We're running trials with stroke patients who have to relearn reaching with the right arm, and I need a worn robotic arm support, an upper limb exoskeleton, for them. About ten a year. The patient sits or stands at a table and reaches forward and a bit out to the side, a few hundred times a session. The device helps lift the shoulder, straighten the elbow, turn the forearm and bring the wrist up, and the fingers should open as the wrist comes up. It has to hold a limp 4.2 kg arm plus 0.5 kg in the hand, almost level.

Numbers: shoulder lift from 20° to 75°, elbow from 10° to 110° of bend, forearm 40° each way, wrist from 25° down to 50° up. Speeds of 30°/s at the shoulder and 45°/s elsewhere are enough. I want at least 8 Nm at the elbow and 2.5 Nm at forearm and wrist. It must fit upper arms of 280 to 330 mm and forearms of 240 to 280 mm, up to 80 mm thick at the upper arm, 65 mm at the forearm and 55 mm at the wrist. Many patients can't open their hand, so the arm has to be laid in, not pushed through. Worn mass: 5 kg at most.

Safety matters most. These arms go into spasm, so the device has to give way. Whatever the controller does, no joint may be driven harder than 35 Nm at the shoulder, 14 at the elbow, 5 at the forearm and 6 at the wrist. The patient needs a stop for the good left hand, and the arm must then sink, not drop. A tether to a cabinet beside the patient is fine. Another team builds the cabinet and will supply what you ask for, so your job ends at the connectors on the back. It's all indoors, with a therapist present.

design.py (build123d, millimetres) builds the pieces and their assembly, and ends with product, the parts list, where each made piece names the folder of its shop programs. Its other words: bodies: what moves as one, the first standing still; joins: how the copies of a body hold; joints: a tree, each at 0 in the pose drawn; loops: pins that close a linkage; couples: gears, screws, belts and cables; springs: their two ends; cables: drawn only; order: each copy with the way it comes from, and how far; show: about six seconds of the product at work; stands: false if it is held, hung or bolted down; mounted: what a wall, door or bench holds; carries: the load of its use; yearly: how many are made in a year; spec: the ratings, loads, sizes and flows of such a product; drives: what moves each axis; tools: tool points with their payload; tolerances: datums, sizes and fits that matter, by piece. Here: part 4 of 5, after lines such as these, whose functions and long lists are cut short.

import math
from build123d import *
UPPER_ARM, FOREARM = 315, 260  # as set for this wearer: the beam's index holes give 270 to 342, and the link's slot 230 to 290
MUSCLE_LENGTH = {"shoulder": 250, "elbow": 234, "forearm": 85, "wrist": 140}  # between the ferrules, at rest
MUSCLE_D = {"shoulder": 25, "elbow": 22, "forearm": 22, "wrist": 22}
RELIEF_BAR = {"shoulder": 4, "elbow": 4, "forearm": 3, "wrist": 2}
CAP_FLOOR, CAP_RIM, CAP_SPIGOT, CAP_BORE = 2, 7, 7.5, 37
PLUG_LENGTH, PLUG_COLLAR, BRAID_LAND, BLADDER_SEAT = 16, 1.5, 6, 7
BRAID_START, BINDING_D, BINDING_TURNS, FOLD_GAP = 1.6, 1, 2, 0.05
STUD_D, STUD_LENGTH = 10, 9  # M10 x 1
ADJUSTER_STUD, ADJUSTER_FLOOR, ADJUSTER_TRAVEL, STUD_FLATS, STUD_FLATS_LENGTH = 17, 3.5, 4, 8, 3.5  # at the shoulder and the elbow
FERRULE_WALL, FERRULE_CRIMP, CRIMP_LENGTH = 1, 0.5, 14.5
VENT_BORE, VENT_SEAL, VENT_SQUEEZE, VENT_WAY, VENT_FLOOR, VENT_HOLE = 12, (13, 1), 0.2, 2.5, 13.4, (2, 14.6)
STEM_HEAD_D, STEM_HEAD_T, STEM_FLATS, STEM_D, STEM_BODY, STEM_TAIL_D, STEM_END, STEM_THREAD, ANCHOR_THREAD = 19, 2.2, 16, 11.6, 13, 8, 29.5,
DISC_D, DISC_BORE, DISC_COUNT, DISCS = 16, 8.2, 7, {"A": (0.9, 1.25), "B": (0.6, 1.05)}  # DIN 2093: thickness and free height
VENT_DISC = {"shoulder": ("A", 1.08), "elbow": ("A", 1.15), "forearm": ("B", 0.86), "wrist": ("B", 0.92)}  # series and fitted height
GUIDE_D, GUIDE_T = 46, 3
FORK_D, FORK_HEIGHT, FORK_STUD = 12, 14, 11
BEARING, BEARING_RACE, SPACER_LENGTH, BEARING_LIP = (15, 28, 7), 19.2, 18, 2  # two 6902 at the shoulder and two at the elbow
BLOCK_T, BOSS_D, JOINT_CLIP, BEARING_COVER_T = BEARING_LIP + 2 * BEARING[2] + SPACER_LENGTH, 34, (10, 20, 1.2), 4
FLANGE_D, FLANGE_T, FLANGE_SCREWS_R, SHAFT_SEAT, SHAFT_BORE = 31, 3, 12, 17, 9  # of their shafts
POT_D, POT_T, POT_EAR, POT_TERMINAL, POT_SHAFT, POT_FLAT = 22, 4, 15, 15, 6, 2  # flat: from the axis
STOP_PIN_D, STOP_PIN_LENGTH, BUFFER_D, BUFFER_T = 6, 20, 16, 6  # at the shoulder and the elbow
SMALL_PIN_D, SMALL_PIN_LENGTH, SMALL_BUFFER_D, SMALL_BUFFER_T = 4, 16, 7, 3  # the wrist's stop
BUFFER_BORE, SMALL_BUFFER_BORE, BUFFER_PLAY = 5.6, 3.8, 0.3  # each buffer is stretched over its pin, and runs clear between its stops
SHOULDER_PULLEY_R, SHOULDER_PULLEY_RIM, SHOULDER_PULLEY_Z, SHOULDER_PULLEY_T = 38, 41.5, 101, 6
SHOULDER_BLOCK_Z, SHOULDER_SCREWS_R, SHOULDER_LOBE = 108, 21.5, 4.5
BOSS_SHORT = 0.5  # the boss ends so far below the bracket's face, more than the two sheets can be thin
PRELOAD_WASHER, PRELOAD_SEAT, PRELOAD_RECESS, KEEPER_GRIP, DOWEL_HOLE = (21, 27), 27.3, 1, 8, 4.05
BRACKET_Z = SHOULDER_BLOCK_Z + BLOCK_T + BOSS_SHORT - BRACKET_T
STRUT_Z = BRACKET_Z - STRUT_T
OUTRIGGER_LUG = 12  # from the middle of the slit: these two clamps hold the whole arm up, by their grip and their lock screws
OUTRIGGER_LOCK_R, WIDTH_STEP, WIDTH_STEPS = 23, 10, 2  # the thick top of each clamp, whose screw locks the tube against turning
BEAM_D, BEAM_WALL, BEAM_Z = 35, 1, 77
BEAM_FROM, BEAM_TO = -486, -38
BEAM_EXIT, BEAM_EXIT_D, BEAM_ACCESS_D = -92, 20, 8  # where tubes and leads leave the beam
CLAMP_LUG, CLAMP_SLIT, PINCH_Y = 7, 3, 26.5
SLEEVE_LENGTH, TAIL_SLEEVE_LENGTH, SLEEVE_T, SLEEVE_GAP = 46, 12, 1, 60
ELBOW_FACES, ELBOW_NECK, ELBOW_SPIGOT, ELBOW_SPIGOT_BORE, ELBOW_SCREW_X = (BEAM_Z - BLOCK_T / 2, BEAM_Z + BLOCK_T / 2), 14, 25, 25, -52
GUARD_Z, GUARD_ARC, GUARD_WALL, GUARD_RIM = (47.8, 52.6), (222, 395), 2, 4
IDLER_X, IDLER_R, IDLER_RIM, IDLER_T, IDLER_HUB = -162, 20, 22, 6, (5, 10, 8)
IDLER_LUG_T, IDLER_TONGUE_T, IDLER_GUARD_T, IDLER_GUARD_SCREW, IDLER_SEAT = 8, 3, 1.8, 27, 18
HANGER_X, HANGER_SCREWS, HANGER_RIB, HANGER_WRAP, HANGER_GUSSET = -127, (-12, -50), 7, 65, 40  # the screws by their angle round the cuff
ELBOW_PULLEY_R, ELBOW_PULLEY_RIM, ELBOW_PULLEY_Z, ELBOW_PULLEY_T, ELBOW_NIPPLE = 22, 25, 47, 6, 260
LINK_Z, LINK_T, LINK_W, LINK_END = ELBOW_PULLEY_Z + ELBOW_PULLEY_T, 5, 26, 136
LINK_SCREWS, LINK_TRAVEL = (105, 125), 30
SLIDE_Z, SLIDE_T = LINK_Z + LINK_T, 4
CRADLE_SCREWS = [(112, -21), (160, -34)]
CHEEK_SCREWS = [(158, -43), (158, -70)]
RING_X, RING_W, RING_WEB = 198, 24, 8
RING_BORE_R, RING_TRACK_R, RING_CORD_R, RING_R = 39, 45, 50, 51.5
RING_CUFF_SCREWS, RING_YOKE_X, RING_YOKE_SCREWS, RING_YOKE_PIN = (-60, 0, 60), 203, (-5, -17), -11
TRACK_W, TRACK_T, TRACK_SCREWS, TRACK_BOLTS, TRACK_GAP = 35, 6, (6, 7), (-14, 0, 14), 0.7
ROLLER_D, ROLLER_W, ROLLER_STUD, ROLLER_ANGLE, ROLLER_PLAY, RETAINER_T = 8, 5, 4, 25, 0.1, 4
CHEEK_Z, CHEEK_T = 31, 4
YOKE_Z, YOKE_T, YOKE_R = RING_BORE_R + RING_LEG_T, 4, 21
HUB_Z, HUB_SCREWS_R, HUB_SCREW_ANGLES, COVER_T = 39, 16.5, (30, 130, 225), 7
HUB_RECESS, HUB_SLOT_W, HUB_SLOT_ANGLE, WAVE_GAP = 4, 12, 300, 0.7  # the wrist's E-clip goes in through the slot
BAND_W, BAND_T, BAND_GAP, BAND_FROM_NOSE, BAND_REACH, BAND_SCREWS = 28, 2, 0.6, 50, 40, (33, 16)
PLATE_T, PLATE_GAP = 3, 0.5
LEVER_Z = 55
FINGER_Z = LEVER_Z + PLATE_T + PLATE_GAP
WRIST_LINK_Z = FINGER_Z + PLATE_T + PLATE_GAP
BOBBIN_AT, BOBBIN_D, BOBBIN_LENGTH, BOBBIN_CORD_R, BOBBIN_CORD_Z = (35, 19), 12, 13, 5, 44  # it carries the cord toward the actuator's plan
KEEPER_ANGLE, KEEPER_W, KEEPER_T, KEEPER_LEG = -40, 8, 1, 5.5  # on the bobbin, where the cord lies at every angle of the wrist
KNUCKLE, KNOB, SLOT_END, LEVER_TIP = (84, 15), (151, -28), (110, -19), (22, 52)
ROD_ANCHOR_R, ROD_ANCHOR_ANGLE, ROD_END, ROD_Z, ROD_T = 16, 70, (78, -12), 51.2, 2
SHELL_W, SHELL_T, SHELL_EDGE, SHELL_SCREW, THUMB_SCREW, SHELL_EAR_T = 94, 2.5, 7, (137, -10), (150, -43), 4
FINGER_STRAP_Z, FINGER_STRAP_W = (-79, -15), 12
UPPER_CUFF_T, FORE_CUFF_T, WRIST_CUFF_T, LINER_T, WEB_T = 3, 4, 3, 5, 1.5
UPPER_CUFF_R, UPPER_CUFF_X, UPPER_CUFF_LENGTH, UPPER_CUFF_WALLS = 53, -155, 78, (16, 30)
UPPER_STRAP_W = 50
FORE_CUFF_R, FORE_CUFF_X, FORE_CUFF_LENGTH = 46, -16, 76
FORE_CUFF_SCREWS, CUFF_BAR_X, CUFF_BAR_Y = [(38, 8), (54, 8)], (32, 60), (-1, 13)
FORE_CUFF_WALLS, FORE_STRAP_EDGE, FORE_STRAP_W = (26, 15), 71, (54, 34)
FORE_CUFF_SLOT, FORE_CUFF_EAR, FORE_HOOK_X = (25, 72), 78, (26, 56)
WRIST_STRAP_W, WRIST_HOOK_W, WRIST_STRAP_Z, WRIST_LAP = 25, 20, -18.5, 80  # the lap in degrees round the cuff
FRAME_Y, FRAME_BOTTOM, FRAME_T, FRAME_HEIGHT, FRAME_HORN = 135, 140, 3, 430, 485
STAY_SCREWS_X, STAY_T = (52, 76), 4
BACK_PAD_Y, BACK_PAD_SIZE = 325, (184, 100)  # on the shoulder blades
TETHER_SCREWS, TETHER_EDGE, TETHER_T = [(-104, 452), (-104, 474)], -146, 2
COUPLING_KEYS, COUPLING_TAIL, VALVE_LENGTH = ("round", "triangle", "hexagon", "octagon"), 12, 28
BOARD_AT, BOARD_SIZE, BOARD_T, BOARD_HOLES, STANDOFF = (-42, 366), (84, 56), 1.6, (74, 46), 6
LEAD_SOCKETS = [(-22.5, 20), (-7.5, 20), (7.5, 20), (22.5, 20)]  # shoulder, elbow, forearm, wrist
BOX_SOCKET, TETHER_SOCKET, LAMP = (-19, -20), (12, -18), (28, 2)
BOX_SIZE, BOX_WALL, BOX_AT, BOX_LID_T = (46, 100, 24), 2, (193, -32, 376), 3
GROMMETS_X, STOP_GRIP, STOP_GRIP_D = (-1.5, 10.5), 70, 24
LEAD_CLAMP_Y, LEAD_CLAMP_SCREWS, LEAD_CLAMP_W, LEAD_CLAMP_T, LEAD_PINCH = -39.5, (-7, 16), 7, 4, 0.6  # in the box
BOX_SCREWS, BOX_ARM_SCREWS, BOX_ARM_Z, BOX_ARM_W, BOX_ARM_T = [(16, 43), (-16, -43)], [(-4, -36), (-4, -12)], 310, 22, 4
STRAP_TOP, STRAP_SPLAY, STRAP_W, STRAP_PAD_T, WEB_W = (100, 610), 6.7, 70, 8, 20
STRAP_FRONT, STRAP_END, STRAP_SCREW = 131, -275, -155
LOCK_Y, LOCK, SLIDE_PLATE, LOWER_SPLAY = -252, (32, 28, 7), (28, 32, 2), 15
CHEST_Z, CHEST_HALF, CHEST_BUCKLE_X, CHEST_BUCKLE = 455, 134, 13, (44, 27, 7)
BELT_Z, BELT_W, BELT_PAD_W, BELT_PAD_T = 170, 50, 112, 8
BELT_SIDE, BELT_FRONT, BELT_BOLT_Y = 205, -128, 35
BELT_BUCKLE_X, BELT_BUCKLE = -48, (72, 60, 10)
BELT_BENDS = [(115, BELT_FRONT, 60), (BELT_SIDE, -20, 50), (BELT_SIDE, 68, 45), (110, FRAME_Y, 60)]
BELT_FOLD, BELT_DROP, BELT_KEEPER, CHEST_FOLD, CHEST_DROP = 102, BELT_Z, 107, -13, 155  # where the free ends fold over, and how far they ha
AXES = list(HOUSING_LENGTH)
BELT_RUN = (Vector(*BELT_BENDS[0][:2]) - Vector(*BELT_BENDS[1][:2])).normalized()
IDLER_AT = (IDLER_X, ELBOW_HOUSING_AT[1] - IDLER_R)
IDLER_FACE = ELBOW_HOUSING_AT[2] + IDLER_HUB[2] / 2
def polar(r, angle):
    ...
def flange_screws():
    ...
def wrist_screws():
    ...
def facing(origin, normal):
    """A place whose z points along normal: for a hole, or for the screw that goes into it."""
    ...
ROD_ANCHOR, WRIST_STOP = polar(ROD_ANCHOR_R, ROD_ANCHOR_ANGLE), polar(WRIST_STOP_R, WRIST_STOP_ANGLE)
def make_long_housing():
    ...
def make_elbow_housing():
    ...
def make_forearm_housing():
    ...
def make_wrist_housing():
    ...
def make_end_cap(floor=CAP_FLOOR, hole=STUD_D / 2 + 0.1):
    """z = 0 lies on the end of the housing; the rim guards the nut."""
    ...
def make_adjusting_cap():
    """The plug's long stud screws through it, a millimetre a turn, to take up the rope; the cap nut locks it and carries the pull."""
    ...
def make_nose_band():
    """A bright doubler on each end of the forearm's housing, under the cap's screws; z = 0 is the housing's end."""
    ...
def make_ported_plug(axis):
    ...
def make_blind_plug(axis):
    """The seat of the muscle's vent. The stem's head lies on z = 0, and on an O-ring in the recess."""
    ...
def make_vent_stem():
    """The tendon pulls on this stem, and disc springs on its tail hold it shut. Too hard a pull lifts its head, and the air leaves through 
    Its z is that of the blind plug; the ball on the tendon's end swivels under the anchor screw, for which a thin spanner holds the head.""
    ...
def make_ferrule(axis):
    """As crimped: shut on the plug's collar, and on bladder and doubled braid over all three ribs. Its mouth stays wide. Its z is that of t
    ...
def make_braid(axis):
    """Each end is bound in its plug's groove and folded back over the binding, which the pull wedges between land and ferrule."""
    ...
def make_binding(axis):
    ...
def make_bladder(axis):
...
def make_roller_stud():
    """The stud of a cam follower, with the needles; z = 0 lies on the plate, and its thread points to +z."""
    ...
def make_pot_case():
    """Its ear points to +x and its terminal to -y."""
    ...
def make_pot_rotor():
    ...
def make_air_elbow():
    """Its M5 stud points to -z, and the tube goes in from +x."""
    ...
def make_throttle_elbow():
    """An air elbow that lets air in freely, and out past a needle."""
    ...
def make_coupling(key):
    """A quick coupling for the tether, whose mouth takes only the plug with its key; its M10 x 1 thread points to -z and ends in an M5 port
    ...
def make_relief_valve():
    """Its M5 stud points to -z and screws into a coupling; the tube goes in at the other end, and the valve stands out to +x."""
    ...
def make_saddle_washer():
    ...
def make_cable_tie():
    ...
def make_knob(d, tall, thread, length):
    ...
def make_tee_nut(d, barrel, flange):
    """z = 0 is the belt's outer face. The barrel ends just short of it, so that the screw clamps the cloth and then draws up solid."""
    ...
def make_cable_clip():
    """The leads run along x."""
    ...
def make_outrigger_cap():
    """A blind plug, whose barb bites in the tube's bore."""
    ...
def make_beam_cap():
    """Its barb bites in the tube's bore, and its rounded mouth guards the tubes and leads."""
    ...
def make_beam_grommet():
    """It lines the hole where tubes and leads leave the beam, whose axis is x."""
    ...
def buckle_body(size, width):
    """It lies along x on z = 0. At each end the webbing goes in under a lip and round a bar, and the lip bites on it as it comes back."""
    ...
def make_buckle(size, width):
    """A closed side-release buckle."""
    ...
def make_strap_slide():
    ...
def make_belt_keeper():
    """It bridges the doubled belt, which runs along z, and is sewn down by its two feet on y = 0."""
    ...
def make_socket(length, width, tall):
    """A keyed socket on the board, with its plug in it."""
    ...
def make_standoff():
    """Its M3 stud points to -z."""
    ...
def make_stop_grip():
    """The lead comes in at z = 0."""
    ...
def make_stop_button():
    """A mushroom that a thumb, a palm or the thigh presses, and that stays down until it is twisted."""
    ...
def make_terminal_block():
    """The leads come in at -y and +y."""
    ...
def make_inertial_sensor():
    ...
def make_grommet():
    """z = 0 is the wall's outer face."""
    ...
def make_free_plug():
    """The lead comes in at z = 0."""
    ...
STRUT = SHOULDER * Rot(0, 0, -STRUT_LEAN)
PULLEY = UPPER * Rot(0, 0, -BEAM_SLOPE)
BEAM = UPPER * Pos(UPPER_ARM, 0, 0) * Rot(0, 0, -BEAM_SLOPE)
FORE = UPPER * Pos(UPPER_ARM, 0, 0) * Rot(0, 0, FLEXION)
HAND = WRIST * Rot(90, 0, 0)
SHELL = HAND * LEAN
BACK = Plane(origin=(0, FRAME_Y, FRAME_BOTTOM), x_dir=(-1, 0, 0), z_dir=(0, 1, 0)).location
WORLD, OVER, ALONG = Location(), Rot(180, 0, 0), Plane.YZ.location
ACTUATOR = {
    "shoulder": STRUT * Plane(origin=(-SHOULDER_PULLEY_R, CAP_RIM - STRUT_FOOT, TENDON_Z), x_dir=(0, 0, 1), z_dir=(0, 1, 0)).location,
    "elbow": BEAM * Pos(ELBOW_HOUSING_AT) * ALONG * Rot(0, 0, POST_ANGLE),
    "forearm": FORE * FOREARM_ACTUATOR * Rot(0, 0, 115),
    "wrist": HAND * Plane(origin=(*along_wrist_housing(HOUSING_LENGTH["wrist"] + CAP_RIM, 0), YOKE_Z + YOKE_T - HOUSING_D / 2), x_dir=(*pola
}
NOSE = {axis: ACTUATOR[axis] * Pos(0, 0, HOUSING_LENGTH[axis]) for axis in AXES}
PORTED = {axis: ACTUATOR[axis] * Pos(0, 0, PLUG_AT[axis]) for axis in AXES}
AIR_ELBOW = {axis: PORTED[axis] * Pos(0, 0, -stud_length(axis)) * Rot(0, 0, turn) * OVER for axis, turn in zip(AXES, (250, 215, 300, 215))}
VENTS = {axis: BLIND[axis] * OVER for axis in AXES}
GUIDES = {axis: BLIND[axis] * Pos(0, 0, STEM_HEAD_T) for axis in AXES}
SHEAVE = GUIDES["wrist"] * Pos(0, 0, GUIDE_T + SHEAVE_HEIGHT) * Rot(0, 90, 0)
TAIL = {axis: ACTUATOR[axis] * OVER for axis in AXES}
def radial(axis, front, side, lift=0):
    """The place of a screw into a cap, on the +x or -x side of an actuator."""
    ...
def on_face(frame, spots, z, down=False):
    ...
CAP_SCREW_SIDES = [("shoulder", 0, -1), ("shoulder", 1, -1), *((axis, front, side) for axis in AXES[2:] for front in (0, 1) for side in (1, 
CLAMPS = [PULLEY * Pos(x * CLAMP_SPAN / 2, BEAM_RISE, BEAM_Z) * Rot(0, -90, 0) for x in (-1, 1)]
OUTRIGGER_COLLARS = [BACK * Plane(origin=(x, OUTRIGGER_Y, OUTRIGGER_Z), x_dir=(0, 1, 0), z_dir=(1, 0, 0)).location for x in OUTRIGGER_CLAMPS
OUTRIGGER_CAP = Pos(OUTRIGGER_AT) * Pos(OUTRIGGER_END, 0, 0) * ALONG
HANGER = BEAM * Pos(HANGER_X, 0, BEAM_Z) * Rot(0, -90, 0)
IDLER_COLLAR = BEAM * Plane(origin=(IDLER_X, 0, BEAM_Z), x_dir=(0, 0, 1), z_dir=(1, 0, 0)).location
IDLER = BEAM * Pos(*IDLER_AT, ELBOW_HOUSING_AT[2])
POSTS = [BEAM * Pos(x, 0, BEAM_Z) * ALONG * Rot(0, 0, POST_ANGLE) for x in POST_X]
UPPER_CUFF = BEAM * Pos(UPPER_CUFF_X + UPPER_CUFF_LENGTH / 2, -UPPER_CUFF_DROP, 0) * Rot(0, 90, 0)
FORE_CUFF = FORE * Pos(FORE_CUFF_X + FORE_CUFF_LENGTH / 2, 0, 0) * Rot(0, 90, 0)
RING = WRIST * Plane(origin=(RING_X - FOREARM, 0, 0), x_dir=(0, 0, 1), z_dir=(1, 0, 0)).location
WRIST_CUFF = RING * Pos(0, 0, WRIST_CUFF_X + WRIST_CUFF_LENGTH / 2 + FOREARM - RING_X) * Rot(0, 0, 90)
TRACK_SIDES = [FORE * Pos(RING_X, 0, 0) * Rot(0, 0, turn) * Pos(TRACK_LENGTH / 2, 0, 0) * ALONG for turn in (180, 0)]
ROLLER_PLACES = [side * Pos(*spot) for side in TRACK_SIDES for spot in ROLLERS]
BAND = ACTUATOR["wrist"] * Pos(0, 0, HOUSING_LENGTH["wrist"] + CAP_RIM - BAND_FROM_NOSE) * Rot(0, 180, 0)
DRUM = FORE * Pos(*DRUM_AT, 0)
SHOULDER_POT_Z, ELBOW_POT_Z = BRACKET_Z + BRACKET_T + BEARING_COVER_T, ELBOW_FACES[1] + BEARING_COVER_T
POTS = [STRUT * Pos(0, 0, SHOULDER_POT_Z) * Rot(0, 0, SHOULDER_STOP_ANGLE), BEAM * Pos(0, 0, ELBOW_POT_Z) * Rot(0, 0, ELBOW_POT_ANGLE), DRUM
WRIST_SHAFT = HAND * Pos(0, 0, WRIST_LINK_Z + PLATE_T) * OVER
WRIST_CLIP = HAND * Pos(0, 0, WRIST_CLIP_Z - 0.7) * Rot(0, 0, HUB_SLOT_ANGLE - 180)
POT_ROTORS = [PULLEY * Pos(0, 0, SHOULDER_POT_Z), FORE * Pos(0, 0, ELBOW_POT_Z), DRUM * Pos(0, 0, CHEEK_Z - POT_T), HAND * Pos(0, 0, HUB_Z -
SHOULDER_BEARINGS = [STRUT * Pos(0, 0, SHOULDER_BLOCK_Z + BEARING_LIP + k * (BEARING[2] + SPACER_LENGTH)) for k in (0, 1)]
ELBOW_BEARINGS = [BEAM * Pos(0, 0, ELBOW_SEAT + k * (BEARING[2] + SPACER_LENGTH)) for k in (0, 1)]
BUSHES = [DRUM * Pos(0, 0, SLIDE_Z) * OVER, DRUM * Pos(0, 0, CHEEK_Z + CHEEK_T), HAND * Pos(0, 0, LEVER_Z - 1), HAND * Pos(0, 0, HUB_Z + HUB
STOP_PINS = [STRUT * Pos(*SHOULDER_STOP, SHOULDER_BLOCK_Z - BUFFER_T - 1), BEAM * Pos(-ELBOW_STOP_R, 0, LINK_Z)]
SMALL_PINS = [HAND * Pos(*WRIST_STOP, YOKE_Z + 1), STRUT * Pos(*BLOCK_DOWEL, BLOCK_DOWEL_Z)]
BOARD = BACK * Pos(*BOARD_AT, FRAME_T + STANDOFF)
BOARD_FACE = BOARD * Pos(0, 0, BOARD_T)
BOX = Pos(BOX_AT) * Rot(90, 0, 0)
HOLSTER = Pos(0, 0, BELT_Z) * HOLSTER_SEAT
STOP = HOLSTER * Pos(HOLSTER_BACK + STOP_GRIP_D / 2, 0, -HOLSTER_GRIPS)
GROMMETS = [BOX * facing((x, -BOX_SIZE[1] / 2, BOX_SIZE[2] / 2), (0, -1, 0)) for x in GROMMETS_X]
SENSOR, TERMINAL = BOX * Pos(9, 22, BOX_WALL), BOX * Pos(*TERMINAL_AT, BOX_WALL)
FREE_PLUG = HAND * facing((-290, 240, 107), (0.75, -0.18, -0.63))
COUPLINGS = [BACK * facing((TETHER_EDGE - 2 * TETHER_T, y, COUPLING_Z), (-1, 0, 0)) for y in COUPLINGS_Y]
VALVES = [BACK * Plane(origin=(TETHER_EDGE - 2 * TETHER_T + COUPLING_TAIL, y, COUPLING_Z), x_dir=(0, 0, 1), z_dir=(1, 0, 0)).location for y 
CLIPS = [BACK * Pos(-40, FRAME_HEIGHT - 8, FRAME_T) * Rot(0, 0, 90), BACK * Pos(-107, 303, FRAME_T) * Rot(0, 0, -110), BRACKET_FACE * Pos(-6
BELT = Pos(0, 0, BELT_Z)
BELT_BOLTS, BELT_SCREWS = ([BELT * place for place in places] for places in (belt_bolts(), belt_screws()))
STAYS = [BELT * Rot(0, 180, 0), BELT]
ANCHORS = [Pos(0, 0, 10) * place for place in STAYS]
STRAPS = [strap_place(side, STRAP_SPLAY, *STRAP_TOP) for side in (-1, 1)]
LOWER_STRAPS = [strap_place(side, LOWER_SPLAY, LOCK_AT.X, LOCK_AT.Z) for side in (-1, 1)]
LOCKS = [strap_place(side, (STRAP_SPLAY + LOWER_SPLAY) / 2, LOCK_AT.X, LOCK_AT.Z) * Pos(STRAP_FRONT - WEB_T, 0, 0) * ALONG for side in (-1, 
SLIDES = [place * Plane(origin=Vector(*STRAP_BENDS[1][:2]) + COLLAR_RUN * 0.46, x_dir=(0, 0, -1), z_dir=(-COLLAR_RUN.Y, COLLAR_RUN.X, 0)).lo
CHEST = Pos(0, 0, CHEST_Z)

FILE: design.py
CHEST_SLIDES = [place * Plane(origin=(-CHEST_FACE, (CHEST_Z - STRAP_TOP[1]) / math.cos(math.radians(STRAP_SPLAY)), 0), x_dir=(0, 0, -1), z_dir=(1, 0, 0)).location for place in STRAPS]
BELT_KEEPERS = [place * Plane(origin=Vector(*BELT_BENDS[1][:2]) + BELT_RUN * BELT_KEEPER, x_dir=(0, 0, -1), z_dir=BELT_RUN).location * Pos(0, -WEB_T, 0) for place in STAYS]

# Screws by name: their size, and the place of each.
SCREWS = {
    "Cap screw": ("ISO7380 M4x5", [radial(*spot) for spot in CAP_SCREW_SIDES]),
    "Sleeve screw": ("ISO7380 M4x6", [radial("elbow", front, 1, SLEEVE_T) for front in (1, 0)]),
    "Strut screw": ("ISO7380 M4x14", on_face(STRUT, strut_screws(), BRACKET_Z)),
    "Block pilot screw": ("ISO10642 M4x10", on_face(STRUT, [STRUT_PILOT], BRACKET_Z)),
    "Post screw": ("ISO4762 M4x25", [post * facing((math.sqrt((BEAM_D / 2 - BEAM_WALL) ** 2 - 3.5**2), 0, 0), (-1, 0, 0)) for post in POSTS]),
    "Anchor screw": ("vented hexagon screw M8x10, 3 mm bore", [GUIDES[axis] * Pos(0, 0, GUIDE_T) for axis in AXES[:3]]),
    "Outrigger screw": ("ISO7380 M5x12", on_face(BACK, outrigger_screws(), 0, True)),
    "Block screw": ("ISO7380 M4x25", on_face(STRUT, block_screws(), SHOULDER_POT_Z)),
    "Pulley screw": ("ISO7380 M3x8", on_face(PULLEY, flange_screws(), SHOULDER_PULLEY_Z - FLANGE_T, True)),
    "Index screw": ("ISO7380 M4x16", on_face(PULLEY, [index_screw()], SHOULDER_PULLEY_Z + SHOULDER_PULLEY_T)),
    "Clamp screw": ("ISO7380 M4x12", on_face(PULLEY, clamp_screws(), SHOULDER_PULLEY_Z + SHOULDER_PULLEY_T)),
    "Pinch screw": ("ISO4762 M5x14", [place * facing((CLAMP_LUG, PINCH_Y, 0), (1, 0, 0)) for place in (*CLAMPS, HANGER, IDLER_COLLAR)]),  # tightened to 1 Nm, on the beam's thin wall
    "Long pinch screw": ("ISO4762 M5x20", [place * facing((OUTRIGGER_LUG, PINCH_Y, 0), (1, 0, 0)) for place in OUTRIGGER_COLLARS]),  # tightened to 2.5 Nm
    "Lock screw": ("ISO7380 M5x8", [place * facing((OUTRIGGER_LOCK_R, 0, 0), (1, 0, 0)) for place in OUTRIGGER_COLLARS]),
    "Idler screw": ("ISO7380 M5x16", [IDLER * OVER * Pos(0, 0, IDLER_HUB[2] / 2)]),
    "Idler guard screw": ("TAPPING 2.9x9.5", on_face(BEAM, [(IDLER_X, IDLER_AT[1] + IDLER_GUARD_SCREW)], IDLER_FACE + IDLER_TONGUE_T)),
    "Beam screw": ("ISO7380 M4x5", [BEAM * Pos(ELBOW_SCREW_X, 0, BEAM_Z) * Rot(turn, 0, 0) * Pos(0, 0, BEAM_D / 2) for turn in (0, 90, 270)]),
    "Guard screw": ("ISO7380 M4x8", on_face(BEAM, [(ELBOW_SCREW_X, 0)], BEAM_Z - BEAM_D / 2 - GUARD_WALL, True)),
    "Upper cuff screw": ("ISO7380 M4x8", [HANGER * facing((*round_the_cuff(UPPER_CUFF_R - UPPER_CUFF_T - 0.15, a), 0), (*polar(-1, a), 0)) for a in HANGER_SCREWS]),
    "Elbow screw": ("ISO10642 M3x10", on_face(FORE, flange_screws(), ELBOW_PULLEY_Z, True)),
    "Forearm cuff screw": ("ISO10642 M3x14", on_face(FORE, FORE_CUFF_SCREWS, FORE_CUFF_R - FORE_CUFF_T, True)),
    "Length screw": ("ISO4762 M5x10", on_face(FORE, [(x, 0) for x in LINK_SCREWS], SLIDE_Z + SLIDE_T + 1)),
    "Slide screw": ("ISO7380 M4x10", on_face(FORE, track_screws() + CRADLE_SCREWS, SLIDE_Z + SLIDE_T)),
    "Cheek screw": ("TAPPING 2.9x13", on_face(FORE, CHEEK_SCREWS, CHEEK_Z, True)),
    "Track bolt": ("ISO7380 M3x12", [place for side in TRACK_SIDES for place in on_face(side, [(y, TRACK_BOLT_Z) for y in TRACK_BOLTS], RETAINER_T)]),
    "Wrist cuff screw": ("ISO7380 M3x10", [RING * facing((*polar(RING_BORE_R - WRIST_CUFF_T - 0.12, a), 0), (*polar(-1, a), 0)) for a in RING_CUFF_SCREWS]),
    "Cord screw": ("ISO7380 M4x8", [RING * RING_END * Pos(0, 0, 0.8)]),
    "Yoke screw": ("ISO7380 M4x10", on_face(HAND, [(RING_YOKE_X - FOREARM, y) for y in RING_YOKE_SCREWS], YOKE_Z + YOKE_T)),
    "Band screw": ("ISO7380 M3x14", on_face(HAND, band_screws(), YOKE_Z + YOKE_T + BAND_T)),
    "Hub screw": ("ISO10642 M3x18", on_face(HAND, hub_screws(), HUB_Z - COVER_T, True)),
    "Lever screw": ("ISO7380 M2.5x12", on_face(HAND, wrist_screws(), WRIST_LINK_Z + PLATE_T + 2)),
    "Tip screw": ("ISO7380 M4x6", on_face(HAND, [LEVER_TIP], LEVER_Z + PLATE_T + 0.8)),
    "Bobbin screw": ("ISO7380 M4x18", on_face(HAND, [BOBBIN_AT], LEVER_Z - BOBBIN_LENGTH - KEEPER_T, True)),
    "Shell screw": ("ISO7380 M3x8", on_face(SHELL, [SHELL_SCREW], -SHELL_EAR_T, True)),
    "Thumb screw": ("ISO7380 M3x10", on_face(SHELL, [THUMB_SCREW], -SHELL_W - 7, True)),
    "Sensor screw": ("ISO7380 M3x5", [pot * Pos(POT_EAR, 0, 1.5) for pot in POTS[:3]]),
    "Long sensor screw": ("ISO7380 M3x8", [POTS[3] * Pos(POT_EAR, 0, 1.5)]),
    "Cover screw": ("ISO7380 M3x10", on_face(BEAM, cover_screws(), ELBOW_POT_Z)),
    "Stay screw": ("ISO7380 M4x14", on_face(BACK, stay_screws(), FRAME_T + STAY_T + 0.8)),
    "Strap screw": ("ISO7380 M4x6", on_face(BACK, strap_screws(), -WEB_T - 0.8, True)),
    "Frame screw": ("ISO7380 M4x5", on_face(BACK, TETHER_SCREWS, FRAME_T + TETHER_T)),
    "Arm screw": ("ISO7380 M4x8", on_face(BACK, box_arm_screws(), -BOX_ARM_T, True)),
    "Board screw": ("ISO7380 M3x12", on_face(BACK, board_posts(), FRAME_T + STANDOFF + BOARD_T + 6.5)),
    "Box screw": ("ISO7380 M4x10", on_face(BOX, BOX_ARM_SCREWS, -BOX_ARM_T, True)),
    "Lid screw": ("ISO7380 M3x8", on_face(BOX, BOX_SCREWS, BOX_SIZE[2] - 4, True)),
    "Lead clamp screw": ("TAPPING 2.9x9.5", on_face(BOX, lead_clamp_screws(), BOX_SIZE[2] / 2 + LEAD_CLAMP_T)),
    "Holster screw": ("TAPPING 2.9x9.5", [HOLSTER * place for place in holster_screws(-STAY_T)]),
    "Belt screw": ("ISO7380 M6x12", [BELT_BOLTS[1] * Pos(0, 0, STAY_T + 1.6)]),
}


def screws(name):
    """All copies of the screw of that name."""
    kind, size = SCREWS[name][0].split()[:2]
    if kind == "vented":
        screw = make_anchor_screw()
    else:
        d, length = (float(v) for v in size.lstrip("M").split("x"))
        screw = make_tapping_screw(length) if kind == "TAPPING" else {"ISO7380": make_button_screw, "ISO4762": make_cap_screw, "ISO10642": make_countersunk_screw}[kind](d, length)
    return copies(screw, SCREWS[name][1])


def copies(piece, places):
    return [place * piece for place in places]


CAP_NUTS = [place * Pos(0, 0, CAP_FLOOR) for place in (*(ACTUATOR[axis] * Rot(0, 180, 0) for axis in AXES), *(NOSE[axis] for axis in AXES[2:]))]
CORD_WASHERS = [RING * RING_END, HAND * Pos(*LEVER_TIP, LEVER_Z + PLATE_T)]
SMALL_NUTS = on_face(HAND, band_screws(), YOKE_Z - BAND_GAP - BAND_T, True)
INSERTS = on_face(FORE, CRADLE_SCREWS, SLIDE_Z) + on_face(HAND, [KNOB], FINGER_Z) + on_face(BOX, BOX_ARM_SCREWS, 0, True)
ROD_SCREWS = [HAND * Pos(*ROD_ANCHOR, YOKE_Z + YOKE_T + ROD_T + 0.4), HAND * Pos(*ROD_END, ROD_Z - 0.2) * OVER]

if __name__ == "__main__":
    end_cap, ferrule, large_ferrule, band, slide = make_end_cap(), make_ferrule("elbow"), make_ferrule("shoulder"), make_nose_band(), make_strap_slide()
    assembly = Compound(children=[
        BACK * make_back_frame(),  # Back frame-1
        BACK * Pos(0, 0, FRAME_T) * make_tether_plate(),  # Tether plate-1
        COUPLINGS[0] * make_coupling(COUPLING_KEYS[0]),  # Shoulder coupling-1
        COUPLINGS[1] * make_coupling(COUPLING_KEYS[1]),  # Elbow coupling-1
        COUPLINGS[2] * make_coupling(COUPLING_KEYS[2]),  # Forearm coupling-1
        COUPLINGS[3] * make_coupling(COUPLING_KEYS[3]),  # Wrist coupling-1
        VALVES[0] * make_relief_valve(),  # Shoulder relief valve-1
        VALVES[1] * make_relief_valve(),  # Elbow relief valve-1
        VALVES[2] * make_relief_valve(),  # Forearm relief valve-1
        VALVES[3] * make_relief_valve(),  # Wrist relief valve-1
        *copies(make_nut(STUD_D, 16, 5), [place * Pos(0, 0, -TETHER_T) * OVER for place in COUPLINGS]),  # Coupling nut
        *copies(make_cable_clip(), CLIPS),  # Cable clip
        *copies(make_standoff(), on_face(BACK, board_posts(), FRAME_T)),  # Standoff
        BOARD * make_connector_board(),  # Connector board-1
        *copies(make_socket(12.4, 5.8, 11), on_face(BOARD_FACE, LEAD_SOCKETS, 0)),  # Lead socket
        BOARD_FACE * Pos(*BOX_SOCKET) * make_socket(22.4, 5.8, 11),  # Box socket-1
        BOARD_FACE * Pos(*TETHER_SOCKET) * make_socket(25.4, 9, 9),  # Tether socket-1
        BOARD_FACE * make_board_cover(),  # Board cover-1
        make_box_arm(),  # Box arm-1
        BOX * make_box_body(),  # Box body-1
        BOX * Pos(0, 0, BOX_SIZE[2]) * make_box_lid(),  # Box lid-1
        BOX * Pos(0, 0, BOX_SIZE[2] / 2) * make_lead_clamp(),  # Lead clamp-1
        HOLSTER * make_stop_holster(),  # Stop holster-1
        STOP * make_stop_grip(),  # Stop grip-1
        STOP * Pos(0, 0, STOP_GRIP) * make_stop_button(),  # Stop button-1
        SENSOR * make_inertial_sensor(),  # Inertial sensor-1
        TERMINAL * make_terminal_block(),  # Terminal block-1
        *copies(make_grommet(), GROMMETS),  # Grommet
        BACK * Pos(0, BACK_PAD_Y, -BELT_PAD_T) * make_back_pad(),  # Back pad-1
        *copies(make_shoulder_webbing(), STRAPS),  # Shoulder webbing
        *copies(make_shoulder_pad_cover(), STRAPS),  # Shoulder pad cover
        *copies(make_shoulder_pad(), STRAPS),  # Shoulder pad
        *copies(make_ring(4.3, 9, 0.8), on_face(BACK, strap_screws(), -WEB_T, True)),  # Strap washer
        *copies(buckle_body(LOCK, WEB_W), LOCKS),  # Ladder lock
        *copies(slide, SLIDES),  # Strap slide
        *copies(slide, CHEST_SLIDES),  # Chest slide
        *copies(make_lower_strap(), LOWER_STRAPS),  # Lower strap
        CHEST * make_right_chest_strap(),  # Right chest strap-1
        CHEST * make_left_chest_strap(),  # Left chest strap-1
        CHEST * Pos(CHEST_BUCKLE_X, -STRAP_FRONT, 0) * Rot(90, 0, 0) * make_buckle(CHEST_BUCKLE, WEB_W),  # Chest buckle-1
        BELT * make_belt_webbing(),  # Belt webbing-1
        BELT * make_hip_pad_cover(),  # Hip pad cover-1
        BELT * make_hip_pad(),  # Hip pad-1
        BELT * Pos(BELT_BUCKLE_X, BELT_FRONT + WEB_T, 0) * Rot(90, 0, 0) * make_buckle(BELT_BUCKLE, BELT_W),  # Belt buckle-1
        *copies(make_belt_keeper(), BELT_KEEPERS),  # Belt keeper
        *copies(make_tee_nut(6, 7.8, 19), BELT_BOLTS),  # Tee nut
        *copies(make_tee_nut(4, 5.8, 15), BELT_SCREWS),  # Stay nut
        *copies(make_hip_stay(), STAYS),  # Hip stay
        *copies(make_ring(4.3, 9, 0.8), on_face(BACK, stay_screws(), FRAME_T + STAY_T)),  # Stay washer
        BELT_BOLTS[1] * Pos(0, 0, STAY_T) * make_ring(6.4, 12, 1.6),  # Belt washer-1
        *copies(make_strap_anchor(), ANCHORS),  # Strap anchor
        BELT_BOLTS[0] * Pos(0, 0, STAY_T) * make_knob(24, 26, 6, 10),  # Hip knob-1
        *copies(make_outrigger_clamp(), OUTRIGGER_COLLARS),  # Outrigger clamp
        Pos(OUTRIGGER_TIP) * Rot(OUTRIGGER_ROLL, 0, 0) * make_outrigger(),  # Outrigger-1
        OUTRIGGER_CAP * make_outrigger_cap(),  # Outrigger cap-1
        BRACKET_FACE * make_shoulder_bracket(),  # Shoulder bracket-1
        STRUT * Pos(0, 0, SHOULDER_POT_Z - BEARING_COVER_T) * make_shoulder_cover(),  # Shoulder cover-1
        STRUT * Pos(0, 0, SHOULDER_BLOCK_Z + BLOCK_T) * make_ring(*PRELOAD_WASHER, BOSS_SHORT + PRELOAD_RECESS),  # Preload washer-1
        STRUT * Pos(0, 0, STRUT_Z) * make_shoulder_strut(),  # Shoulder strut-1
        *copies(make_saddle_washer(), on_face(STRUT, strut_screws(), STRUT_Z, True)),  # Saddle washer
        STRUT * Pos(0, 0, SHOULDER_BLOCK_Z) * make_shoulder_block(),  # Shoulder block-1
        STRUT * Pos(*ROPE_KEEPER, SHOULDER_BLOCK_Z - KEEPER_GRIP) * OVER * make_shoulder_screw(SMALL_PIN_D, KEEPER_GRIP, 3, 5, 7, 2),  # Keeper screw-1
        *copies(make_outer_ring(BEARING, BEARING_RACE), SHOULDER_BEARINGS),  # Shoulder outer ring
        *copies(make_ring(BEARING[0], BEARING_RACE, BEARING[2]), SHOULDER_BEARINGS),  # Shoulder inner ring
        *copies(make_bearing_spacer(), [pair[0] * Pos(0, 0, BEARING[2]) for pair in (SHOULDER_BEARINGS, ELBOW_BEARINGS)]),  # Bearing spacer
        PULLEY * make_shoulder_shaft(),  # Shoulder shaft-1
        PULLEY * Pos(0, 0, SHOULDER_BLOCK_Z + BLOCK_T) * make_e_clip(*JOINT_CLIP),  # Shoulder clip-1
        PULLEY * Pos(0, 0, SHOULDER_PULLEY_Z) * make_shoulder_pulley(),  # Shoulder pulley-1
        *copies(make_beam_clamp(), CLAMPS),  # Beam clamp
        BEAM * Pos(0, 0, BEAM_Z) * make_beam(),  # Beam-1
        BEAM * Pos(BEAM_FROM, 0, BEAM_Z) * Rot(0, -90, 0) * make_beam_cap(),  # Beam cap-1
        BEAM * Pos(BEAM_EXIT, 0, BEAM_Z) * make_beam_grommet(),  # Beam grommet-1
        *copies(make_actuator_post(), POSTS),  # Actuator post
        NOSE["elbow"] * make_nose_sleeve(),  # Nose sleeve-1
        TAIL["elbow"] * make_tail_sleeve(),  # Tail sleeve-1
        IDLER_COLLAR * make_idler_collar(),  # Idler collar-1
        IDLER * make_idler(),  # Idler-1
        IDLER * Pos(0, 0, -IDLER_HUB[2] / 2) * make_ring(*IDLER_HUB),  # Idler hub-1
        BEAM * make_idler_guard(),  # Idler guard-1
        HANGER * make_cuff_hanger(),  # Cuff hanger-1
        UPPER_CUFF * make_upper_cuff(),  # Upper cuff-1
        UPPER_CUFF * make_upper_liner(),  # Upper liner-1
        UPPER_CUFF * make_upper_strap(),  # Upper strap-1
        UPPER_CUFF * make_upper_hook_tape(),  # Upper hook tape-1
        BEAM * Pos(0, 0, BEAM_Z) * make_elbow_block(),  # Elbow block-1

        *copies(make_outer_ring(BEARING, BEARING_RACE), ELBOW_BEARINGS),  # Elbow outer ring
        *copies(make_ring(BEARING[0], BEARING_RACE, BEARING[2]), ELBOW_BEARINGS),  # Elbow inner ring
        BEAM * Pos(0, 0, ELBOW_FACES[1]) * make_bearing_cover(),  # Bearing cover-1
        BEAM * make_rope_guard(),  # Rope guard-1
        FORE * make_elbow_shaft(),  # Elbow shaft-1
        ELBOW_BEARINGS[1] * Pos(0, 0, BEARING[2]) * make_e_clip(*JOINT_CLIP),  # Elbow clip-1
        FORE * Pos(0, 0, ELBOW_PULLEY_Z) * make_elbow_pulley(),  # Elbow pulley-1
        FORE * Pos(0, 0, LINK_Z) * make_forearm_link(),  # Forearm link-1
        FORE * Pos(0, sum(CUFF_BAR_Y) / 2, (FORE_CUFF_R + LINK_Z) / 2) * make_cuff_bar(),  # Cuff bar-1
        FORE_CUFF * make_forearm_cuff(),  # Forearm cuff-1
        FORE_CUFF * Pos(0, 0, -4) * make_forearm_liner(),  # Forearm liner-1
        FORE * Pos(FORE_STRAP_EDGE, 0, 0) * Rot(0, 90, 0) * make_forearm_strap(),  # Forearm strap-1
        FORE * Pos(sum(FORE_HOOK_X) / 2, 0, 0) * Rot(0, 90, 0) * make_forearm_hook_tape(),  # Forearm hook tape-1
        FORE * Pos(0, 0, SLIDE_Z) * make_forearm_slide(),  # Forearm slide-1
        *copies(make_ring(5.3, 10, 1), on_face(FORE, [(x, 0) for x in LINK_SCREWS], SLIDE_Z + SLIDE_T)),  # Length washer
        FORE * make_actuator_cradle(),  # Actuator cradle-1
        *copies(make_cable_tie(), [FORE * place for place in TIE_PLACES]),  # Cable tie
        FORE * Pos(0, 0, CHEEK_Z) * make_drum_cheek(),  # Drum cheek-1
        DRUM * make_cord_drum(),  # Cord drum-1
        FORE * Pos(RING_X, 0, TRACK_BOLT_Z) * make_track_bar(),  # Track bar-1
        *copies(make_track_slider(), [side * Pos(0, RING_TRACK_R) for side in TRACK_SIDES]),  # Track slider
        *copies(make_retaining_plate(), TRACK_SIDES),  # Retaining plate
        *copies(make_roller_stud(), ROLLER_PLACES),  # Roller stud
        *copies(make_ring(6.05, ROLLER_D, ROLLER_W), [place * Pos(0, 0, -ROLLER_W - 0.6) for place in ROLLER_PLACES]),  # Roller
        *copies(make_nut(ROLLER_STUD, 7, 2.2), [place * Pos(0, 0, RETAINER_T) for place in ROLLER_PLACES]),  # Roller nut
        RING * make_forearm_ring(),  # Forearm ring-1
        WRIST_CUFF * make_wrist_cuff(),  # Wrist cuff-1
        WRIST_CUFF * make_wrist_liner(),  # Wrist liner-1
        WRIST_CUFF * Pos(0, 0, WRIST_STRAP_Z) * make_wrist_strap(),  # Wrist strap-1
        WRIST_CUFF * Pos(0, 0, WRIST_STRAP_Z + 3) * make_wrist_hook_tape(),  # Wrist hook tape-1
        HAND * Pos(0, 0, YOKE_Z) * make_wrist_yoke(),  # Wrist yoke-1
        HAND * Pos(RING_YOKE_X - FOREARM, RING_YOKE_PIN, YOKE_Z - 6) * make_dowel(3, 10),  # Yoke pin-1
        BAND * make_wrist_band(),  # Wrist band-1
        HAND * make_wrist_hub(),  # Wrist hub-1
        HAND * Pos(0, 0, HUB_Z) * make_sensor_cover(),  # Sensor cover-1
        WRIST_SHAFT * make_wrist_shaft(),  # Wrist shaft-1
        WRIST_CLIP * make_e_clip(5, 11, 0.7),  # Wrist clip-1
        HAND * Pos(0, 0, WRIST_CLIP_Z) * make_ring(6.4, 12, WAVE_GAP),  # Wave washer-1
        HAND * Pos(0, 0, LEVER_Z) * make_wrist_lever(),  # Wrist lever-1
        HAND * Pos(0, 0, LEVER_Z + PLATE_T) * make_hub_spacer(),  # Hub spacer-1
        HAND * Pos(0, 0, WRIST_LINK_Z) * make_wrist_link(),  # Wrist link-1
        HAND * Pos(*BOBBIN_AT, LEVER_Z) * make_cord_bobbin(),  # Cord bobbin-1
        HAND * Pos(*BOBBIN_AT, LEVER_Z - BOBBIN_LENGTH) * Rot(0, 0, KEEPER_ANGLE) * make_cord_keeper(),  # Cord keeper-1
        *copies(make_ring(4.3, 9, 0.8), CORD_WASHERS),  # Cord washer
        HAND * Pos(0, 0, FINGER_Z) * make_finger_link(),  # Finger link-1
        *copies(make_ring(6.1, 12, 0.4), [HAND * Pos(*KNUCKLE, z) for z in (LEVER_Z + PLATE_T, FINGER_Z + PLATE_T)]),  # Knuckle washer
        HAND * Pos(*KNUCKLE, WRIST_LINK_Z + PLATE_T) * make_shoulder_screw(6, 7, 5, 6, 10, 2.5),  # Knuckle screw-1
        HAND * Pos(*KNUCKLE, LEVER_Z) * OVER * make_nut(5, 8, 2.7),  # Knuckle nut-1
        HAND * Pos(0, 0, ROD_Z) * make_finger_rod(),  # Finger rod-1
        HAND * Pos(*ROD_END, FINGER_Z) * make_rod_post(),  # Rod post-1
        *copies(make_shoulder_screw(4, ROD_T + 0.4, 3, 3, 7, 1.2), ROD_SCREWS),  # Rod screw
        HAND * make_finger_cradle(),  # Finger cradle-1
        HAND * Pos(*KNOB, FINGER_Z + PLATE_T) * make_knob(16, 6, 4, 8),  # Hand knob-1
        SHELL * make_palm_pad(),  # Palm pad-1
        SHELL * make_hand_shell(),  # Hand shell-1
        SHELL * make_hand_liner(),  # Hand liner-1
        *copies(make_finger_strap(), [SHELL * Pos(0, 0, z) for z in FINGER_STRAP_Z]),  # Finger strap
        ACTUATOR["shoulder"] * make_long_housing(),  # Long housing-1
        ACTUATOR["elbow"] * make_elbow_housing(),  # Elbow housing-1
        NOSE["forearm"] * band,  # Nose band-1
        TAIL["forearm"] * band,  # Tail band-1
        ACTUATOR["forearm"] * make_forearm_housing(),  # Forearm housing-1
        ACTUATOR["wrist"] * make_wrist_housing(),  # Wrist housing-1
        *copies(make_adjusting_cap(), [ACTUATOR[axis] * Rot(0, 180, 0) for axis in AXES[:2]]),  # Adjusting cap
        *copies(end_cap, [ACTUATOR[axis] * Rot(0, 180, 0) for axis in AXES[2:]] + [NOSE[axis] for axis in AXES[:3]]),  # End cap
        NOSE["wrist"] * end_cap,  # Black end cap-1
        *copies(make_nut(STUD_D, 16, 5), CAP_NUTS),  # Cap nut
        PORTED["shoulder"] * make_ported_plug("shoulder"),  # Shoulder plug-1
        PORTED["elbow"] * make_ported_plug("elbow"),  # Elbow plug-1
        *copies(make_ported_plug("forearm"), [PORTED[axis] for axis in AXES[2:]]),  # Ported plug
        AIR_ELBOW["shoulder"] * make_throttle_elbow(),  # Throttle elbow-1
        *copies(make_air_elbow(), [AIR_ELBOW[axis] for axis in AXES[1:]]),  # Air elbow
        PORTED["shoulder"] * make_bladder("shoulder"),  # Shoulder bladder-1
        PORTED["elbow"] * make_bladder("elbow"),  # Elbow bladder-1
        PORTED["forearm"] * make_bladder("forearm"),  # Forearm bladder-1
        PORTED["wrist"] * make_bladder("wrist"),  # Wrist bladder-1
        PORTED["shoulder"] * make_braid("shoulder"),  # Shoulder braid-1
        PORTED["elbow"] * make_braid("elbow"),  # Elbow braid-1
        PORTED["forearm"] * make_braid("forearm"),  # Forearm braid-1
        PORTED["wrist"] * make_braid("wrist"),  # Wrist braid-1
        PORTED["shoulder"] * large_ferrule,  # Large rear ferrule-1
        VENTS["shoulder"] * large_ferrule,  # Large front ferrule-1
        *copies(ferrule, [PORTED[axis] for axis in AXES[1:]]),  # Rear ferrule
        *copies(ferrule, [VENTS[axis] for axis in AXES[1:]]),  # Front ferrule
        *copies(make_binding("shoulder"), [PORTED["shoulder"], VENTS["shoulder"]]),  # Large binding
        *copies(make_binding("elbow"), [end[axis] for axis in AXES[1:] for end in (PORTED, VENTS)]),  # Binding
        VENTS["shoulder"] * make_blind_plug("shoulder"),  # Large blind plug-1
        *copies(make_blind_plug("elbow"), [VENTS[axis] for axis in AXES[1:]]),  # Blind plug
        *copies(make_vent_stem(), VENTS.values()),  # Vent stem
        *copies(make_o_ring(*VENT_SEAL), [place * Pos(0, 0, VENT_SEAL[1] / 2 - VENT_SQUEEZE) for place in VENTS.values()]),  # Vent seal
        VENTS["shoulder"] * Pos(0, 0, PLUG_LENGTH) * make_vent_spring("shoulder"),  # Shoulder vent spring-1
        VENTS["elbow"] * Pos(0, 0, PLUG_LENGTH) * make_vent_spring("elbow"),  # Elbow vent spring-1
        VENTS["forearm"] * Pos(0, 0, PLUG_LENGTH) * make_vent_spring("forearm"),  # Forearm vent spring-1
        VENTS["wrist"] * Pos(0, 0, PLUG_LENGTH) * make_vent_spring("wrist"),  # Wrist vent spring-1
        *copies(make_nut(STEM_TAIL_D, 13, 4), [VENTS[axis] * Pos(0, 0, PLUG_LENGTH + DISC_COUNT * VENT_DISC[axis][1]) for axis in AXES]),  # Vent nut
        *copies(make_guide(), GUIDES.values()),  # Guide
        *copies(make_fairlead(), [NOSE[axis] * OVER for axis in AXES[2:]]),  # Fairlead
        GUIDES["wrist"] * Pos(0, 0, GUIDE_T) * make_sheave_fork(),  # Sheave fork-1
        SHEAVE * make_sheave(),  # Sheave-1
        SHEAVE * Pos(0, 0, -6) * make_dowel(3, 12),  # Sheave pin-1
        *copies(make_pot_case(), POTS),  # Potentiometer case
        *copies(make_pot_rotor(), POT_ROTORS),  # Potentiometer rotor
        FREE_PLUG * make_free_plug(),  # Test plug-1
        *copies(make_bush(), BUSHES),  # Bush
        *copies(make_dowel(STOP_PIN_D, STOP_PIN_LENGTH), STOP_PINS),  # Stop pin
        *copies(make_ring(BUFFER_BORE, BUFFER_D, BUFFER_T), STOP_PINS),  # Stop buffer
        *copies(make_dowel(SMALL_PIN_D, SMALL_PIN_LENGTH), SMALL_PINS),  # Small pin
        SMALL_PINS[0] * make_ring(SMALL_BUFFER_BORE, SMALL_BUFFER_D, SMALL_BUFFER_T),  # Small buffer-1
        *copies(make_lock_nut(3), SMALL_NUTS),  # Small nut
        *copies(make_insert(4, 6), INSERTS),  # Insert
        *copies(make_insert(3, 4), on_face(SHELL, [SHELL_SCREW], 0, True) + on_face(SHELL, [THUMB_SCREW], -SHELL_W - 0.5, True)),  # Shell insert
        *copies(make_insert(3, 4), on_face(BOX, BOX_SCREWS, BOX_SIZE[2], True)),  # Lid insert
        *screws("Cap screw"),  # Cap screw
        *screws("Sleeve screw"),  # Sleeve screw
        *screws("Strut screw"),  # Strut screw
        *screws("Post screw"),  # Post screw
        *screws("Anchor screw"),  # Anchor screw
        *screws("Outrigger screw"),  # Outrigger screw
        *screws("Block pilot screw"),  # Block pilot screw
        *screws("Index screw"),  # Index screw
        *screws("Guard screw"),  # Guard screw
        *screws("Bobbin screw"),  # Bobbin screw
        *screws("Thumb screw"),  # Thumb screw
        *screws("Block screw"),  # Block screw
        *screws("Pulley screw"),  # Pulley screw
        *screws("Clamp screw"),  # Clamp screw
        *screws("Pinch screw"),  # Pinch screw
        *screws("Long pinch screw"),  # Long pinch screw
        *screws("Lock screw"),  # Lock screw
        *screws("Beam screw"),  # Beam screw
        *screws("Upper cuff screw"),  # Upper cuff screw
        *screws("Elbow screw"),  # Elbow screw
        *screws("Forearm cuff screw"),  # Forearm cuff screw
        *screws("Length screw"),  # Length screw
        *screws("Slide screw"),  # Slide screw
        *screws("Cheek screw"),  # Cheek screw
        *screws("Track bolt"),  # Track bolt
        *screws("Wrist cuff screw"),  # Wrist cuff screw
        *screws("Cord screw"),  # Cord screw
        *screws("Yoke screw"),  # Yoke screw
        *screws("Band screw"),  # Band screw
        *screws("Hub screw"),  # Hub screw
        *screws("Lever screw"),  # Lever screw
        *screws("Tip screw"),  # Tip screw
        *screws("Shell screw"),  # Shell screw
        *screws("Sensor screw"),  # Sensor screw
        *screws("Long sensor screw"),  # Long sensor screw
        *screws("Cover screw"),  # Cover screw
        *screws("Stay screw"),  # Stay screw
        *screws("Strap screw"),  # Strap screw
        *screws("Frame screw"),  # Frame screw
        *screws("Arm screw"),  # Arm screw
        *screws("Board screw"),  # Board screw
        *screws("Box screw"),  # Box screw
        *screws("Lid screw"),  # Lid screw
        *screws("Belt screw"),  # Belt screw
        *screws("Idler screw"),  # Idler screw
        *screws("Idler guard screw"),  # Idler guard screw
        *screws("Lead clamp screw"),  # Lead clamp screw
        *screws("Holster screw"),  # Holster screw
    ])


# ================================================================ product
def at(frame, *point):
    return [round(v, 3) for v in (frame * Pos(*point)).position]


def way(frame, *direction):
    return [round(v, 6) for v in ((frame * Pos(*direction)).position - frame.position).normalized()]


def names(piece, *numbers):
    return [f"{piece}-{n}" for n in numbers or (1,)]


def every(screw):
    return names(screw, *range(1, len(SCREWS[screw][1]) + 1))


def made(material, finish, *pieces, **more):
    return {name: {"folder": name.lower().replace(" ", "_"), "material": material, "finish": finish, **more} for name in pieces}


def thread(male, d, pitch, first, last):
    return [{"male": male, "d": d, "pitch": pitch, "from": [0, 0, first], "to": [0, 0, last]}]


def bought(name, material, finish, grams=None, **more):
    return {"bought": name, "material": material, "finish": finish, **({"grams": grams} if grams else {}), **more}


BAR, SHEET, STEEL = "aluminium 6061-T6", "aluminium 5052-H32", "alloy steel 42CrMo4"
BRIGHT, BLACK, WHITE, WEBBING = "aluminium", "black paint", "white paint", "#121214 fabric"
POT = "hollow-shaft potentiometer 10k, 6 mm D bore"
ROLLER = "miniature cam follower 8 x 5, needle rollers, M4 stud"
STOP_SWITCH = "hand-held stop switch, latching 30 mm mushroom, two normally closed contacts with positive opening, 24 V 1 A"
IDLER_PULLEY = "nylon rope pulley 44 x 6 for 2 mm wire rope, on a sealed ball bearing, 5 mm bore"

pieces = {
    **made(SHEET, BRIGHT, "Back frame", "Shoulder bracket", "Shoulder strut", "Nose sleeve", "Tail sleeve", "Wrist band"),
    **made(SHEET, "#2e3034 paint", "Tether plate"),
    **made(BAR, BRIGHT, "Outrigger", "Outrigger clamp", "Box arm", "Shoulder block", "Shoulder cover", "Bearing spacer", "Shoulder pulley", "Beam clamp", "Idler collar", "Actuator post", "Elbow block", "Bearing cover", "Elbow pulley", "Cuff bar", "Drum cheek", "Track bar", "Hub spacer", "Cord bobbin", "Nose band", "End cap", "Ported plug", "Shoulder plug", "Elbow plug", "Blind plug", "Large blind plug", "Fairlead"),
    "Tail band": {"folder": "nose_band", "material": BAR, "finish": BRIGHT},
    **made(BAR, BRIGHT, "Adjusting cap", threads=thread(False, STUD_D, 1, CAP_FLOOR - ADJUSTER_FLOOR, CAP_FLOOR)),
    **made("aluminium 7075-T6", BRIGHT, "Vent stem", threads=thread(False, 8, 1.25, -STEM_HEAD_T, ANCHOR_THREAD - STEM_HEAD_T) + thread(True, STEM_TAIL_D, 1, STEM_END, STEM_END - STEM_THREAD + 1)),
    **made(BAR, BLACK, "Beam", "Cuff hanger", "Long housing", "Elbow housing", "Forearm housing", "Wrist housing", "Forearm link", "Forearm slide", "Retaining plate", "Black end cap"),
    **made("aluminium 7075-T6", "#5c5f62 paint", "Wrist yoke"),
    **made(BAR, WHITE, "Wrist link", "Wrist lever", "Finger link"),
    **made("aluminium 7075-T6", BRIGHT, "Cord drum", "Forearm ring", "Shoulder shaft", "Elbow shaft"),
    **made("aluminium 7075-T6", BRIGHT, "Sheave fork", threads=thread(True, 8, 1.25, -2.5, -FORK_STUD)),
    **made(STEEL, "nickel", "Wrist shaft"),
    **made("stainless steel 303", "stainless steel", "Rod post"),
    **made("stainless steel 304", "stainless steel", "Finger rod", "Cord keeper"),
    **{name: {"folder": folder, "material": "aluminium 3003-H14", "finish": BRIGHT, "set": True}
       for folder, pair in (("ferrule", ("Rear ferrule", "Front ferrule")), ("large_ferrule", ("Large rear ferrule", "Large front ferrule"))) for name in pair},
    **made("brass C360", "brass", "Sheave"),
    **made("acetal (POM)", "white plastic", "Guide", "Wrist hub"),
    **made("acetal (POM)", "black plastic", "Track slider"),
    **made("ABS", "white plastic", "Hip stay", "Forearm cuff", "Wrist cuff"),
    **made("ABS", "black plastic", "Upper cuff"),
    **made("PA12", "black plastic", "Actuator cradle", "Rope guard", "Idler guard", "Sensor cover", "Board cover", "Stop holster"),
    **made("PA12", "white plastic", "Finger cradle", "Box body", "Lead clamp"),
    **made("PA12", "#dcd8c4 plastic", "Hand shell"),
    **made("PA12", "#9c9e9c plastic", "Box lid"),
    **made("foam", "#18191b foam", "Shoulder pad", "Back pad", "Upper liner"),
    **made("foam", "#38403a foam", "Hip pad"),
    **made("foam", "#72b31e foam", "Forearm liner"),
    **made("foam", "#34363a foam", "Wrist liner", "Hand liner", "Palm pad"),
    **made("fabric", "#323a32 fabric", "Shoulder pad cover"),
    **made("fabric", "#d4d4e0 fabric", "Finger strap"),
    **made("fabric", WEBBING, "Shoulder webbing", "Lower strap", "Strap anchor", "Right chest strap", "Left chest strap", "Belt webbing", "Hip pad cover", "Upper strap", "Forearm strap", "Wrist strap"),
    **made("FR4", "green plastic", "Connector board"),
    **{f"{axis.title()} bladder": bought(f"rubber tube {MUSCLE_D[axis] - 3} x {MUSCLE_D[axis] - 1}, {MUSCLE_LENGTH[axis] + 2 * (PLUG_LENGTH - BLADDER_SEAT)} long", "rubber NR", "#c8a860 rubber") for axis in AXES},
    **{f"{axis.title()} braid": bought(f"braided polyester sleeve {MUSCLE_D[axis]} mm, {MUSCLE_LENGTH[axis] + 2 * (PLUG_LENGTH + CRIMP_LENGTH - BRAID_START):.0f} long", "PET", "black plastic", flexible=True) for axis in AXES},
    **{name: bought(f"soft stainless binding wire {BINDING_D} mm, {BINDING_TURNS} turns", "stainless steel 304", "stainless steel") for name in ("Binding", "Large binding")},
    **{f"{axis.title()} vent spring": bought(f"{DISC_COUNT} disc springs DIN 2093 {series} {DISC_D} in series, {DISC_COUNT * DISCS[series][1]:.2f} free and {DISC_COUNT * tall:.2f} fitted", "spring steel", "blackened steel") for axis, (series, tall) in VENT_DISC.items()},
    "Preload washer": bought("wave spring washer for a 28 mm bearing, 21 x 27 x 0.3, 2.9 free", "spring steel", "blackened steel", 0.6),
    "Wave washer": bought("wave spring washer for a 6 mm shaft, 6.4 x 12 x 0.15, two waves, 1.1 free", "spring steel", "blackened steel", 0.1),
    **{f"{limb} hook tape": bought(f"self-adhesive hook tape {width} mm", "fabric", WEBBING) for limb, width in (("Upper", UPPER_STRAP_W), ("Forearm", FORE_HOOK_X[1] - FORE_HOOK_X[0]), ("Wrist", WRIST_HOOK_W))},
    "Idler": bought(IDLER_PULLEY, "PA6", "black plastic", 12),
    "Idler hub": bought(IDLER_PULLEY, "bearing steel 100Cr6", "steel"),
    **{name: {"bought": size, "finish": "blackened steel" if name in ("Cap screw", "Tip screw", "Bobbin screw") else "stainless steel"} for name, (size, _) in SCREWS.items()},
    "Anchor screw": bought(SCREWS["Anchor screw"][0], "stainless steel 304", "stainless steel", threads=thread(True, 8, 1.25, 0, -10)),
    "Knuckle screw": bought("low-head shoulder screw 6 x 7, M5 x 6", STEEL, "blackened steel", threads=thread(True, 5, 0.8, -7, -13)),
    "Rod screw": bought("low-head shoulder screw 4 x 2.4, M3 x 3", STEEL, "blackened steel", threads=thread(True, 3, 0.5, -ROD_T - 0.4, -ROD_T - 3.4)),
    "Keeper screw": bought("low-head shoulder screw 4 x 8, M3 x 5", STEEL, "blackened steel", threads=thread(True, 3, 0.5, -KEEPER_GRIP, -KEEPER_GRIP - 5)),
    "Hand knob": bought("fluted knob 16 mm, M4 x 8", "PA6", "black plastic", 3, threads=thread(True, 4, 0.7, 0, -8)),
    "Hip knob": bought("fluted knob 24 mm, M6 x 10", "PA6", "#d8d2b4 plastic", 14, threads=thread(True, 6, 1, 0, -10)),
    **{name: bought("ISO4035 M10x1", BAR, BRIGHT) for name in ("Cap nut", "Coupling nut")},
    "Stay nut": bought("tee nut M4", "mild steel S235", "zinc steel", threads=thread(False, 4, 0.7, -0.2, -7)),
    "Tee nut": bought("tee nut M6", "mild steel S235", "zinc steel", threads=thread(False, 6, 1, -0.2, -7)),
    "Standoff": bought("hexagon standoff M3 x 6, female, with a stud 3 long", "brass C360", "brass", threads=thread(True, 3, 0.5, 0, -FRAME_T) + thread(False, 3, 0.5, STANDOFF, 1)),
    "Air elbow": bought("push-in elbow M5, 4 mm tube, 10 bar", "acetal (POM)", "#14287c plastic", 4, threads=thread(True, 5, 0.8, 0, -4)),
    "Throttle elbow": bought("meter-out flow control elbow M5, 4 mm tube, 10 bar", "acetal (POM)", "#14287c plastic", 6, threads=thread(True, 5, 0.8, 0, -4)),
    **{f"{axis.title()} coupling": bought(f"coded bulkhead quick coupling, {key} key, M10 x 1, M5 port, 8 bar", "acetal (POM)", "#e4e4d4 plastic", 7, threads=thread(True, 10, 1, 0, -7) + thread(False, 5, 0.8, -COUPLING_TAIL, 6 - COUPLING_TAIL)) for axis, key in zip(AXES, COUPLING_KEYS)},
    **{f"{axis.title()} relief valve": bought(f"in-line relief valve M5, 4 mm tube, set and sealed to open above {RELIEF_BAR[axis]} bar", "acetal (POM)", "black plastic", 10, threads=thread(True, 5, 0.8, 0, -4)) for axis in AXES},
    "Roller stud": bought(ROLLER, "bearing steel 100Cr6", "steel", threads=thread(True, 4, 0.7, RETAINER_T, 8)),
    "Roller": bought(ROLLER, "bearing steel 100Cr6", "steel"),
    "Potentiometer case": bought(POT, "PA6", "black plastic", 3),
    "Potentiometer rotor": bought(POT, "PA6", "grey plastic", 1),
    "Lead socket": bought("JST XH 4-way header with plug", "PA6", "white plastic", 1),
    "Box socket": bought("JST XH 8-way header with plug", "PA6", "white plastic", 1),
    "Tether socket": bought("keyed box header 2 x 7, 2.54 mm", "PBT-GF30", "black plastic", 2),
    "Stop grip": bought(STOP_SWITCH, "ABS", "#e8c010 plastic", 30),
    "Stop button": bought(STOP_SWITCH, "ABS", "#c0281e plastic", 6),
    "Inertial sensor": bought("six-axis inertial sensor module, I2C, 5 V", "FR4", "blue plastic", 3),
    "Terminal block": bought("spring terminal block, 8-way, 24 V 2 A", "PA6", "grey plastic", 3),
    "Test plug": bought("round plug, 3-pole, 8 mm", "brass C360", "nickel", 3),
    "Grommet": bought("grommet 8 x 4 for a 2 mm wall", "rubber EPDM", "black rubber"),
    "Bush": bought("plain bush 6 x 8 x 4, flange 10 x 1", "sintered bronze", "bronze"),
    "Stop pin": bought("hardened dowel pin ISO 8734 6 x 20", "bearing steel 100Cr6", "steel"),
    "Small pin": bought("hardened dowel pin ISO 8734 4 x 16", "bearing steel 100Cr6", "steel"),
    "Stop buffer": bought(f"polyurethane buffer ring {BUFFER_BORE} x {BUFFER_D} x {BUFFER_T}, 95 Shore A", "TPU", "black rubber"),
    "Small buffer": bought(f"polyurethane buffer ring {SMALL_BUFFER_BORE} x {SMALL_BUFFER_D} x {SMALL_BUFFER_T}, 95 Shore A", "TPU", "black rubber"),
    "Beam cap": bought("open ribbed bushing for tube 35 x 1", "TPE", "white plastic"),
    "Outrigger cap": bought("ribbed end plug for tube 35 x 1.5", "TPE", "black plastic"),
    "Beam grommet": bought("grommet 20 x 18 for a 1 mm wall", "rubber EPDM", "black rubber"),
    "Cable clip": bought("self-adhesive ratchet cable clip, 3 to 8 mm", "PA6", "black plastic"),
    "Saddle washer": bought("saddle washer for 48 mm tube, M4", BAR, BRIGHT),
    "Knuckle washer": bought("thrust washer 6 x 12 x 0.4", "PTFE", "white plastic"),
    "Cable tie": bought("cable tie 5 x 200, 220 N", "PA6", "#d8dce4 plastic"),
    "Chest buckle": bought("side-release buckle 20 mm", "acetal (POM)", "#26282c plastic", 7),
    "Belt buckle": bought("side-release buckle 50 mm", "acetal (POM)", "#1c1d21 plastic", 32),
    "Ladder lock": bought("ladder lock 20 mm", "acetal (POM)", "black plastic"),
    "Strap slide": bought("strap slide 20 mm", BAR, BRIGHT),
    "Chest slide": bought("strap slide 20 mm", "acetal (POM)", "black plastic"),
    "Belt keeper": bought("sew-on belt keeper 50 mm", "acetal (POM)", "#3c3e42 plastic"),
